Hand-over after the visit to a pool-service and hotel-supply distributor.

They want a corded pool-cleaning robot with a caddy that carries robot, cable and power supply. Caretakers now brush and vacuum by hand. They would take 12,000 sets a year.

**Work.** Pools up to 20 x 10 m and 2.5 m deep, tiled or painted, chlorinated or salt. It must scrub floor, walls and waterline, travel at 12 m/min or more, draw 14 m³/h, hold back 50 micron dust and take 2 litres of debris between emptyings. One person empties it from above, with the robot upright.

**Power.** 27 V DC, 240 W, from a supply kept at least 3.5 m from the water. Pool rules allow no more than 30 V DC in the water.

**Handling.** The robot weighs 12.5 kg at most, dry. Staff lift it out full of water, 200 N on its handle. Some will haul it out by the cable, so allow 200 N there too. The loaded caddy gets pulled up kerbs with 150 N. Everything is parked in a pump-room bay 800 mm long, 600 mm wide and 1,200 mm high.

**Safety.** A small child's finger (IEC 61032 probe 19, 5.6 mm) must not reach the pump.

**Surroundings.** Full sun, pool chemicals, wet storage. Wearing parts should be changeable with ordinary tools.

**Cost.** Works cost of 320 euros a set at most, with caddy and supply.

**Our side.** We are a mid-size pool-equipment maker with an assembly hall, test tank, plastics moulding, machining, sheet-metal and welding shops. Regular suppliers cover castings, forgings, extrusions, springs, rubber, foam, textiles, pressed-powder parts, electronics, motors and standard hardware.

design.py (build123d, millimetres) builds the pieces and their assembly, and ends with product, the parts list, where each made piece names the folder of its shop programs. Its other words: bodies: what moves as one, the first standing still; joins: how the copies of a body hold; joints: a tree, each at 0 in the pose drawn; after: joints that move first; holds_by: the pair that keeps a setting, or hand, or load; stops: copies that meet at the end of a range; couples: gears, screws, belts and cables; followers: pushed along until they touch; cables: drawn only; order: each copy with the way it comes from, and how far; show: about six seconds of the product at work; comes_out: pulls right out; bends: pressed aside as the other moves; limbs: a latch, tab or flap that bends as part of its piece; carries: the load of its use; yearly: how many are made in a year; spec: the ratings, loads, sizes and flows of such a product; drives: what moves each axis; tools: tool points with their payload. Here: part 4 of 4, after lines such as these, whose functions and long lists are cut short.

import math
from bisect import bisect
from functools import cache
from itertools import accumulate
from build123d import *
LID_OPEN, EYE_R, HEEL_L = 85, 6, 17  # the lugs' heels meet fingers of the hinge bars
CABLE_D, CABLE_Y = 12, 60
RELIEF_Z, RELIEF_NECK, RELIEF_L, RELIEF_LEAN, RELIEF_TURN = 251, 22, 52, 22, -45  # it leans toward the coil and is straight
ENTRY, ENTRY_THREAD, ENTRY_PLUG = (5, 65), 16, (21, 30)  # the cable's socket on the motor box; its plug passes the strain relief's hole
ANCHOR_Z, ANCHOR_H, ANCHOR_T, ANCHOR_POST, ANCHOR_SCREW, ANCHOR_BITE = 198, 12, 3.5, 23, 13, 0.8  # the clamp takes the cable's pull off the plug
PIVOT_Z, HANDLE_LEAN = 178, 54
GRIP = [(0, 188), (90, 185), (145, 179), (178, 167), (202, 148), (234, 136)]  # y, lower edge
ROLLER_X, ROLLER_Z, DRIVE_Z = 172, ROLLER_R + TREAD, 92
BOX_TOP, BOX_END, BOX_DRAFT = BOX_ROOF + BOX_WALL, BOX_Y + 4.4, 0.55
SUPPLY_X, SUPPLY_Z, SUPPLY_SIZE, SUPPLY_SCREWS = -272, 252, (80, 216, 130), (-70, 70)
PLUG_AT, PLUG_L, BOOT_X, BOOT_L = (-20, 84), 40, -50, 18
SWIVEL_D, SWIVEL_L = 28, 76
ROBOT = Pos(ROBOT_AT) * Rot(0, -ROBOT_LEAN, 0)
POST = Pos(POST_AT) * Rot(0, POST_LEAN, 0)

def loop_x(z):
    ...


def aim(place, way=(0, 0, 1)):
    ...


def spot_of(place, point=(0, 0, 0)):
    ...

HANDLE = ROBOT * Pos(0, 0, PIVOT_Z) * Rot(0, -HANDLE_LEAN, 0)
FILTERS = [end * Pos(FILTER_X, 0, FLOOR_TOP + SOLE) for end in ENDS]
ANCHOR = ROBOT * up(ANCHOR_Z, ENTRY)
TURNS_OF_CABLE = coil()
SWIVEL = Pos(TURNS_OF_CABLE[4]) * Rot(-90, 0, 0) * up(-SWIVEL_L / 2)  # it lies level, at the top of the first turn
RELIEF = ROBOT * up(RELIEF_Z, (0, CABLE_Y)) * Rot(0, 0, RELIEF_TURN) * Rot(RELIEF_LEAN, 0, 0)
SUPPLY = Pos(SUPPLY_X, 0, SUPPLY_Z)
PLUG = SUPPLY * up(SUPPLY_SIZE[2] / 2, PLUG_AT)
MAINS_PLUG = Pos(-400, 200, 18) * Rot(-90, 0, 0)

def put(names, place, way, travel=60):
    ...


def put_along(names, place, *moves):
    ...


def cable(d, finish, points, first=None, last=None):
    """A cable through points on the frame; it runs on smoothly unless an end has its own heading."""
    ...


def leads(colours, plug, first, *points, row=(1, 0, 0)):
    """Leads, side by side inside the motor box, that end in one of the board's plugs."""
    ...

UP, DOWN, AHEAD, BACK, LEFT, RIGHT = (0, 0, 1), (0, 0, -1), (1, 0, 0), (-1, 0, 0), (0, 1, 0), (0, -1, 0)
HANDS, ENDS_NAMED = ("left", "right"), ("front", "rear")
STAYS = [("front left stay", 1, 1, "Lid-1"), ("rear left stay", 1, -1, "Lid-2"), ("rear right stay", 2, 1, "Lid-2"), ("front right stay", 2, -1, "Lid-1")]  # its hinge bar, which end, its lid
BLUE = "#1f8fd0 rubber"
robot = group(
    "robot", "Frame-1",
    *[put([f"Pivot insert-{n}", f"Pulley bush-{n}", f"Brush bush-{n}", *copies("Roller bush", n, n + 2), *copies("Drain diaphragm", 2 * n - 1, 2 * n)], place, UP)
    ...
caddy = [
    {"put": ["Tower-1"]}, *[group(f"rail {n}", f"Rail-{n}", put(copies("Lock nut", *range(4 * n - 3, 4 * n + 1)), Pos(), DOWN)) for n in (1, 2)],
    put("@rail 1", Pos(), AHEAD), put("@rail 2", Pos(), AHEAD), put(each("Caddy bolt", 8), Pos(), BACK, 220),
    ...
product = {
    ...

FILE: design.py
    "followers": [
        *[{"joint": f"{hand} lever", "between": [f"{hand} lever", "Frame-1"], "toward": -1} for hand in HANDS],
        *[{"joint": name, "between": [name, lid], "toward": -1} for name, _, _, lid in STAYS],
    ],
    "bends": [*[[f"Lid catch-{k}", f"Nose panel-{(k + 1) // 2}"] for k in range(1, 5)], *[[f"{seal} seal-{n}", f"Lid-{n}"] for seal in ("Lid", "Hinge") for n in (1, 2)]],
    # 95 rpm on 16 teeth of 10 mm is 15.2 m/min; the rollers turn at 69 rpm and the active brush at twice that.
    "drives": [
        *[{"joint": f"{hand} drive", "by": [f"Gearmotor-{n}", f"Gearmotor shaft-{n}"], "rated": 3, "peak": 4.8, "speed": 570, "brake": False} for n, hand in enumerate(HANDS, 1)],
        {"joint": "impeller", "by": ["Pump motor-1", "Pump shaft-1"], "rated": 0.25, "peak": 0.4, "speed": 16800, "brake": False},
    ],
    "tools": [{"on": f"Filter cartridge-{n}", "at": spot_of(place, (0, 0, 60)), "payload_kg": 1} for n, place in enumerate(FILTERS, 1)],
    # Rails: 27 V, 8.9 A from the supply, against 7.6 A of all drives at their rating; it gives 13 A for 5 s, against their 11.8 A at their limits, and trips above that.
    # Its switch is the stop and cuts all drives. On the board, behind a 12 A fuse that backs the trip: 5 V 60 mA and 3.3 V 10 mA.
    # Floating cable, 2 x 2.5 mm2, 2.6 V lost at 7.6 A: supply - plug - swivel - strain relief - clamp - plug and socket on the motor box, whose brown and blue leads run to plug J1.
    # Left gearmotor, 1.9 A rated (about 0.7 A at work, held to 2.9 A by its driver) and its Hall encoder: driver U4 and inputs of U3, plug J3. Right gearmotor: U5, plug J4.
    # Each motor has a red and a black lead; the grey one holds its encoder's wires.
    # Pump motor, 3.8 A (ramped up, and held to 6 A): switch Q1 over shunt R9, which gives the full-filter signal, plug J2. Gyroscope and tilt: U6 on the board.
    "cables": [
        cable(CABLE_D, BLUE, [*[spot_of(ROBOT, (*ENTRY, z)) for z in (BOX_TOP + 18, ANCHOR_Z, ANCHOR_Z + ANCHOR_H, ANCHOR_Z + 26)],
                              *[spot_of(RELIEF, (0, 0, z)) for z in (-11, -4, RELIEF_L, RELIEF_L + 12)], (-24, 4, 448), (-48, -74, 516),
                              *TURNS_OF_CABLE[:4], *[spot_of(SWIVEL, (0, 0, z)) for z in (-8, 0, 60)]], aim(ROBOT), aim(SWIVEL)),
        cable(CABLE_D, BLUE, [*[spot_of(SWIVEL, (0, 0, z)) for z in (62, SWIVEL_L, SWIVEL_L + 8)], *TURNS_OF_CABLE[5:-4], (-136, 180, 560), (-180, 110, 490),
                              (-244, 86, 446), (-284, 84, 402), *[spot_of(PLUG, (0, 0, z)) for z in (PLUG_L + 8, PLUG_L, 18)]], aim(SWIVEL), DOWN),
        cable(7, "black rubber", [spot_of(SUPPLY, (BOOT_X, SUPPLY_SIZE[1] / 2 + BOOT_L, 0)), (-302, 156, 250), (-264, 172, 256), (-248, 185, 288), (-230, 202, 304), (-211, 220, 282),
                                  (-222, 228, 240), (-290, 216, 216), (-380, 180, 196), (-436, 130, 120), (-420, 120, 40), spot_of(MAINS_PLUG)], LEFT, LEFT),
        *leads(("brown", "blue"), "supply", DOWN, (*ENTRY, BOX_TOP - 10), (12, 56, 138), (31, 26, 130), (34.4, 0, 128), (31, -24, 127), (20, -42, 127.5)),
        *leads(("red", "black"), "pump", RIGHT, (-14, -26.5, 78), (-24, -40, 71), (-29, -66, 69), (-31, -94, 73), (-33.4, -106, 92),
               (-29, -94, 113), (-24, -66, 117), (-17, -52, 124)),
        *leads(("red", "black", "grey"), "left", UP, (-10, 44, DRIVE_Z + 19.6), (-22, 34, 126), (-34.4, 0, 130), (-32, -34, 129), (-22, -58, 127.5), row=(0.65, 1, 0)),
        *leads(("red", "black", "grey"), "right", UP, (0, -44, DRIVE_Z + 22), (0, -56, 126), (-2, -80, 127), (0, -104, 127), (13, -113, 127),
               (25, -102, 127), (22, -82, 126), (15, -69, 127)),
    ],
    "order": [*caddy, robot, put_along("@robot", Pos(), (0, 0, 25), (500, 0, 0)), put(["Swivel body-1", "Swivel rotor-1", "Mains plug-1"], Pos(), LEFT, 200)],
    "show": [
        {"move": {"handle": HANDLE_LEAN}, "seconds": 0.8},
        {"move": {"left drive": 720, "right drive": 720, "impeller": 3600}, "seconds": 1.6, "steady": True},
        {"move": {"left drive": 1260, "right drive": 180, "impeller": 6480, "swivel": 180}, "seconds": 1.2, "steady": True},
        {"move": {"handle": 0}, "seconds": 0.6},
        {"move": {"front lid": LID_OPEN}, "seconds": 0.7},
        {"move": {"front filter": 150}, "seconds": 0.7},
        {"move": {"front filter": 0}, "seconds": 0.5},
        {"move": {"front lid": 0}, "seconds": 0.5},
    ],
    "carries": [{"on": ["Cable hanger-1"], "newtons": 25}],  # the coil
    # Mass: the robot's 11.1 kg, and an estimate of 4 kg for the caddy and 1.5 kg for the supply; without the cable.
    "spec": {"grams": 16600, "volts": 27, "watts": 240,
             "loads": [{"on": "Handle-1", "newtons": 200, "way": aim(HANDLE), "at": spot_of(HANDLE, (0, 0, GRIP[0][1]))},  # lifted out full of water
                       {"on": "Cable anchor-1", "newtons": 200, "way": aim(ROBOT), "at": spot_of(ANCHOR, (0, -CABLE_D / 2, ANCHOR_H / 2))},  # hauled out by its cable
                       {"on": "Loop handle-1", "newtons": 150, "way": aim(POST, BACK), "at": spot_of(POST, (loop_x(945), 0, 945))}]},  # pulled up a kerb
}
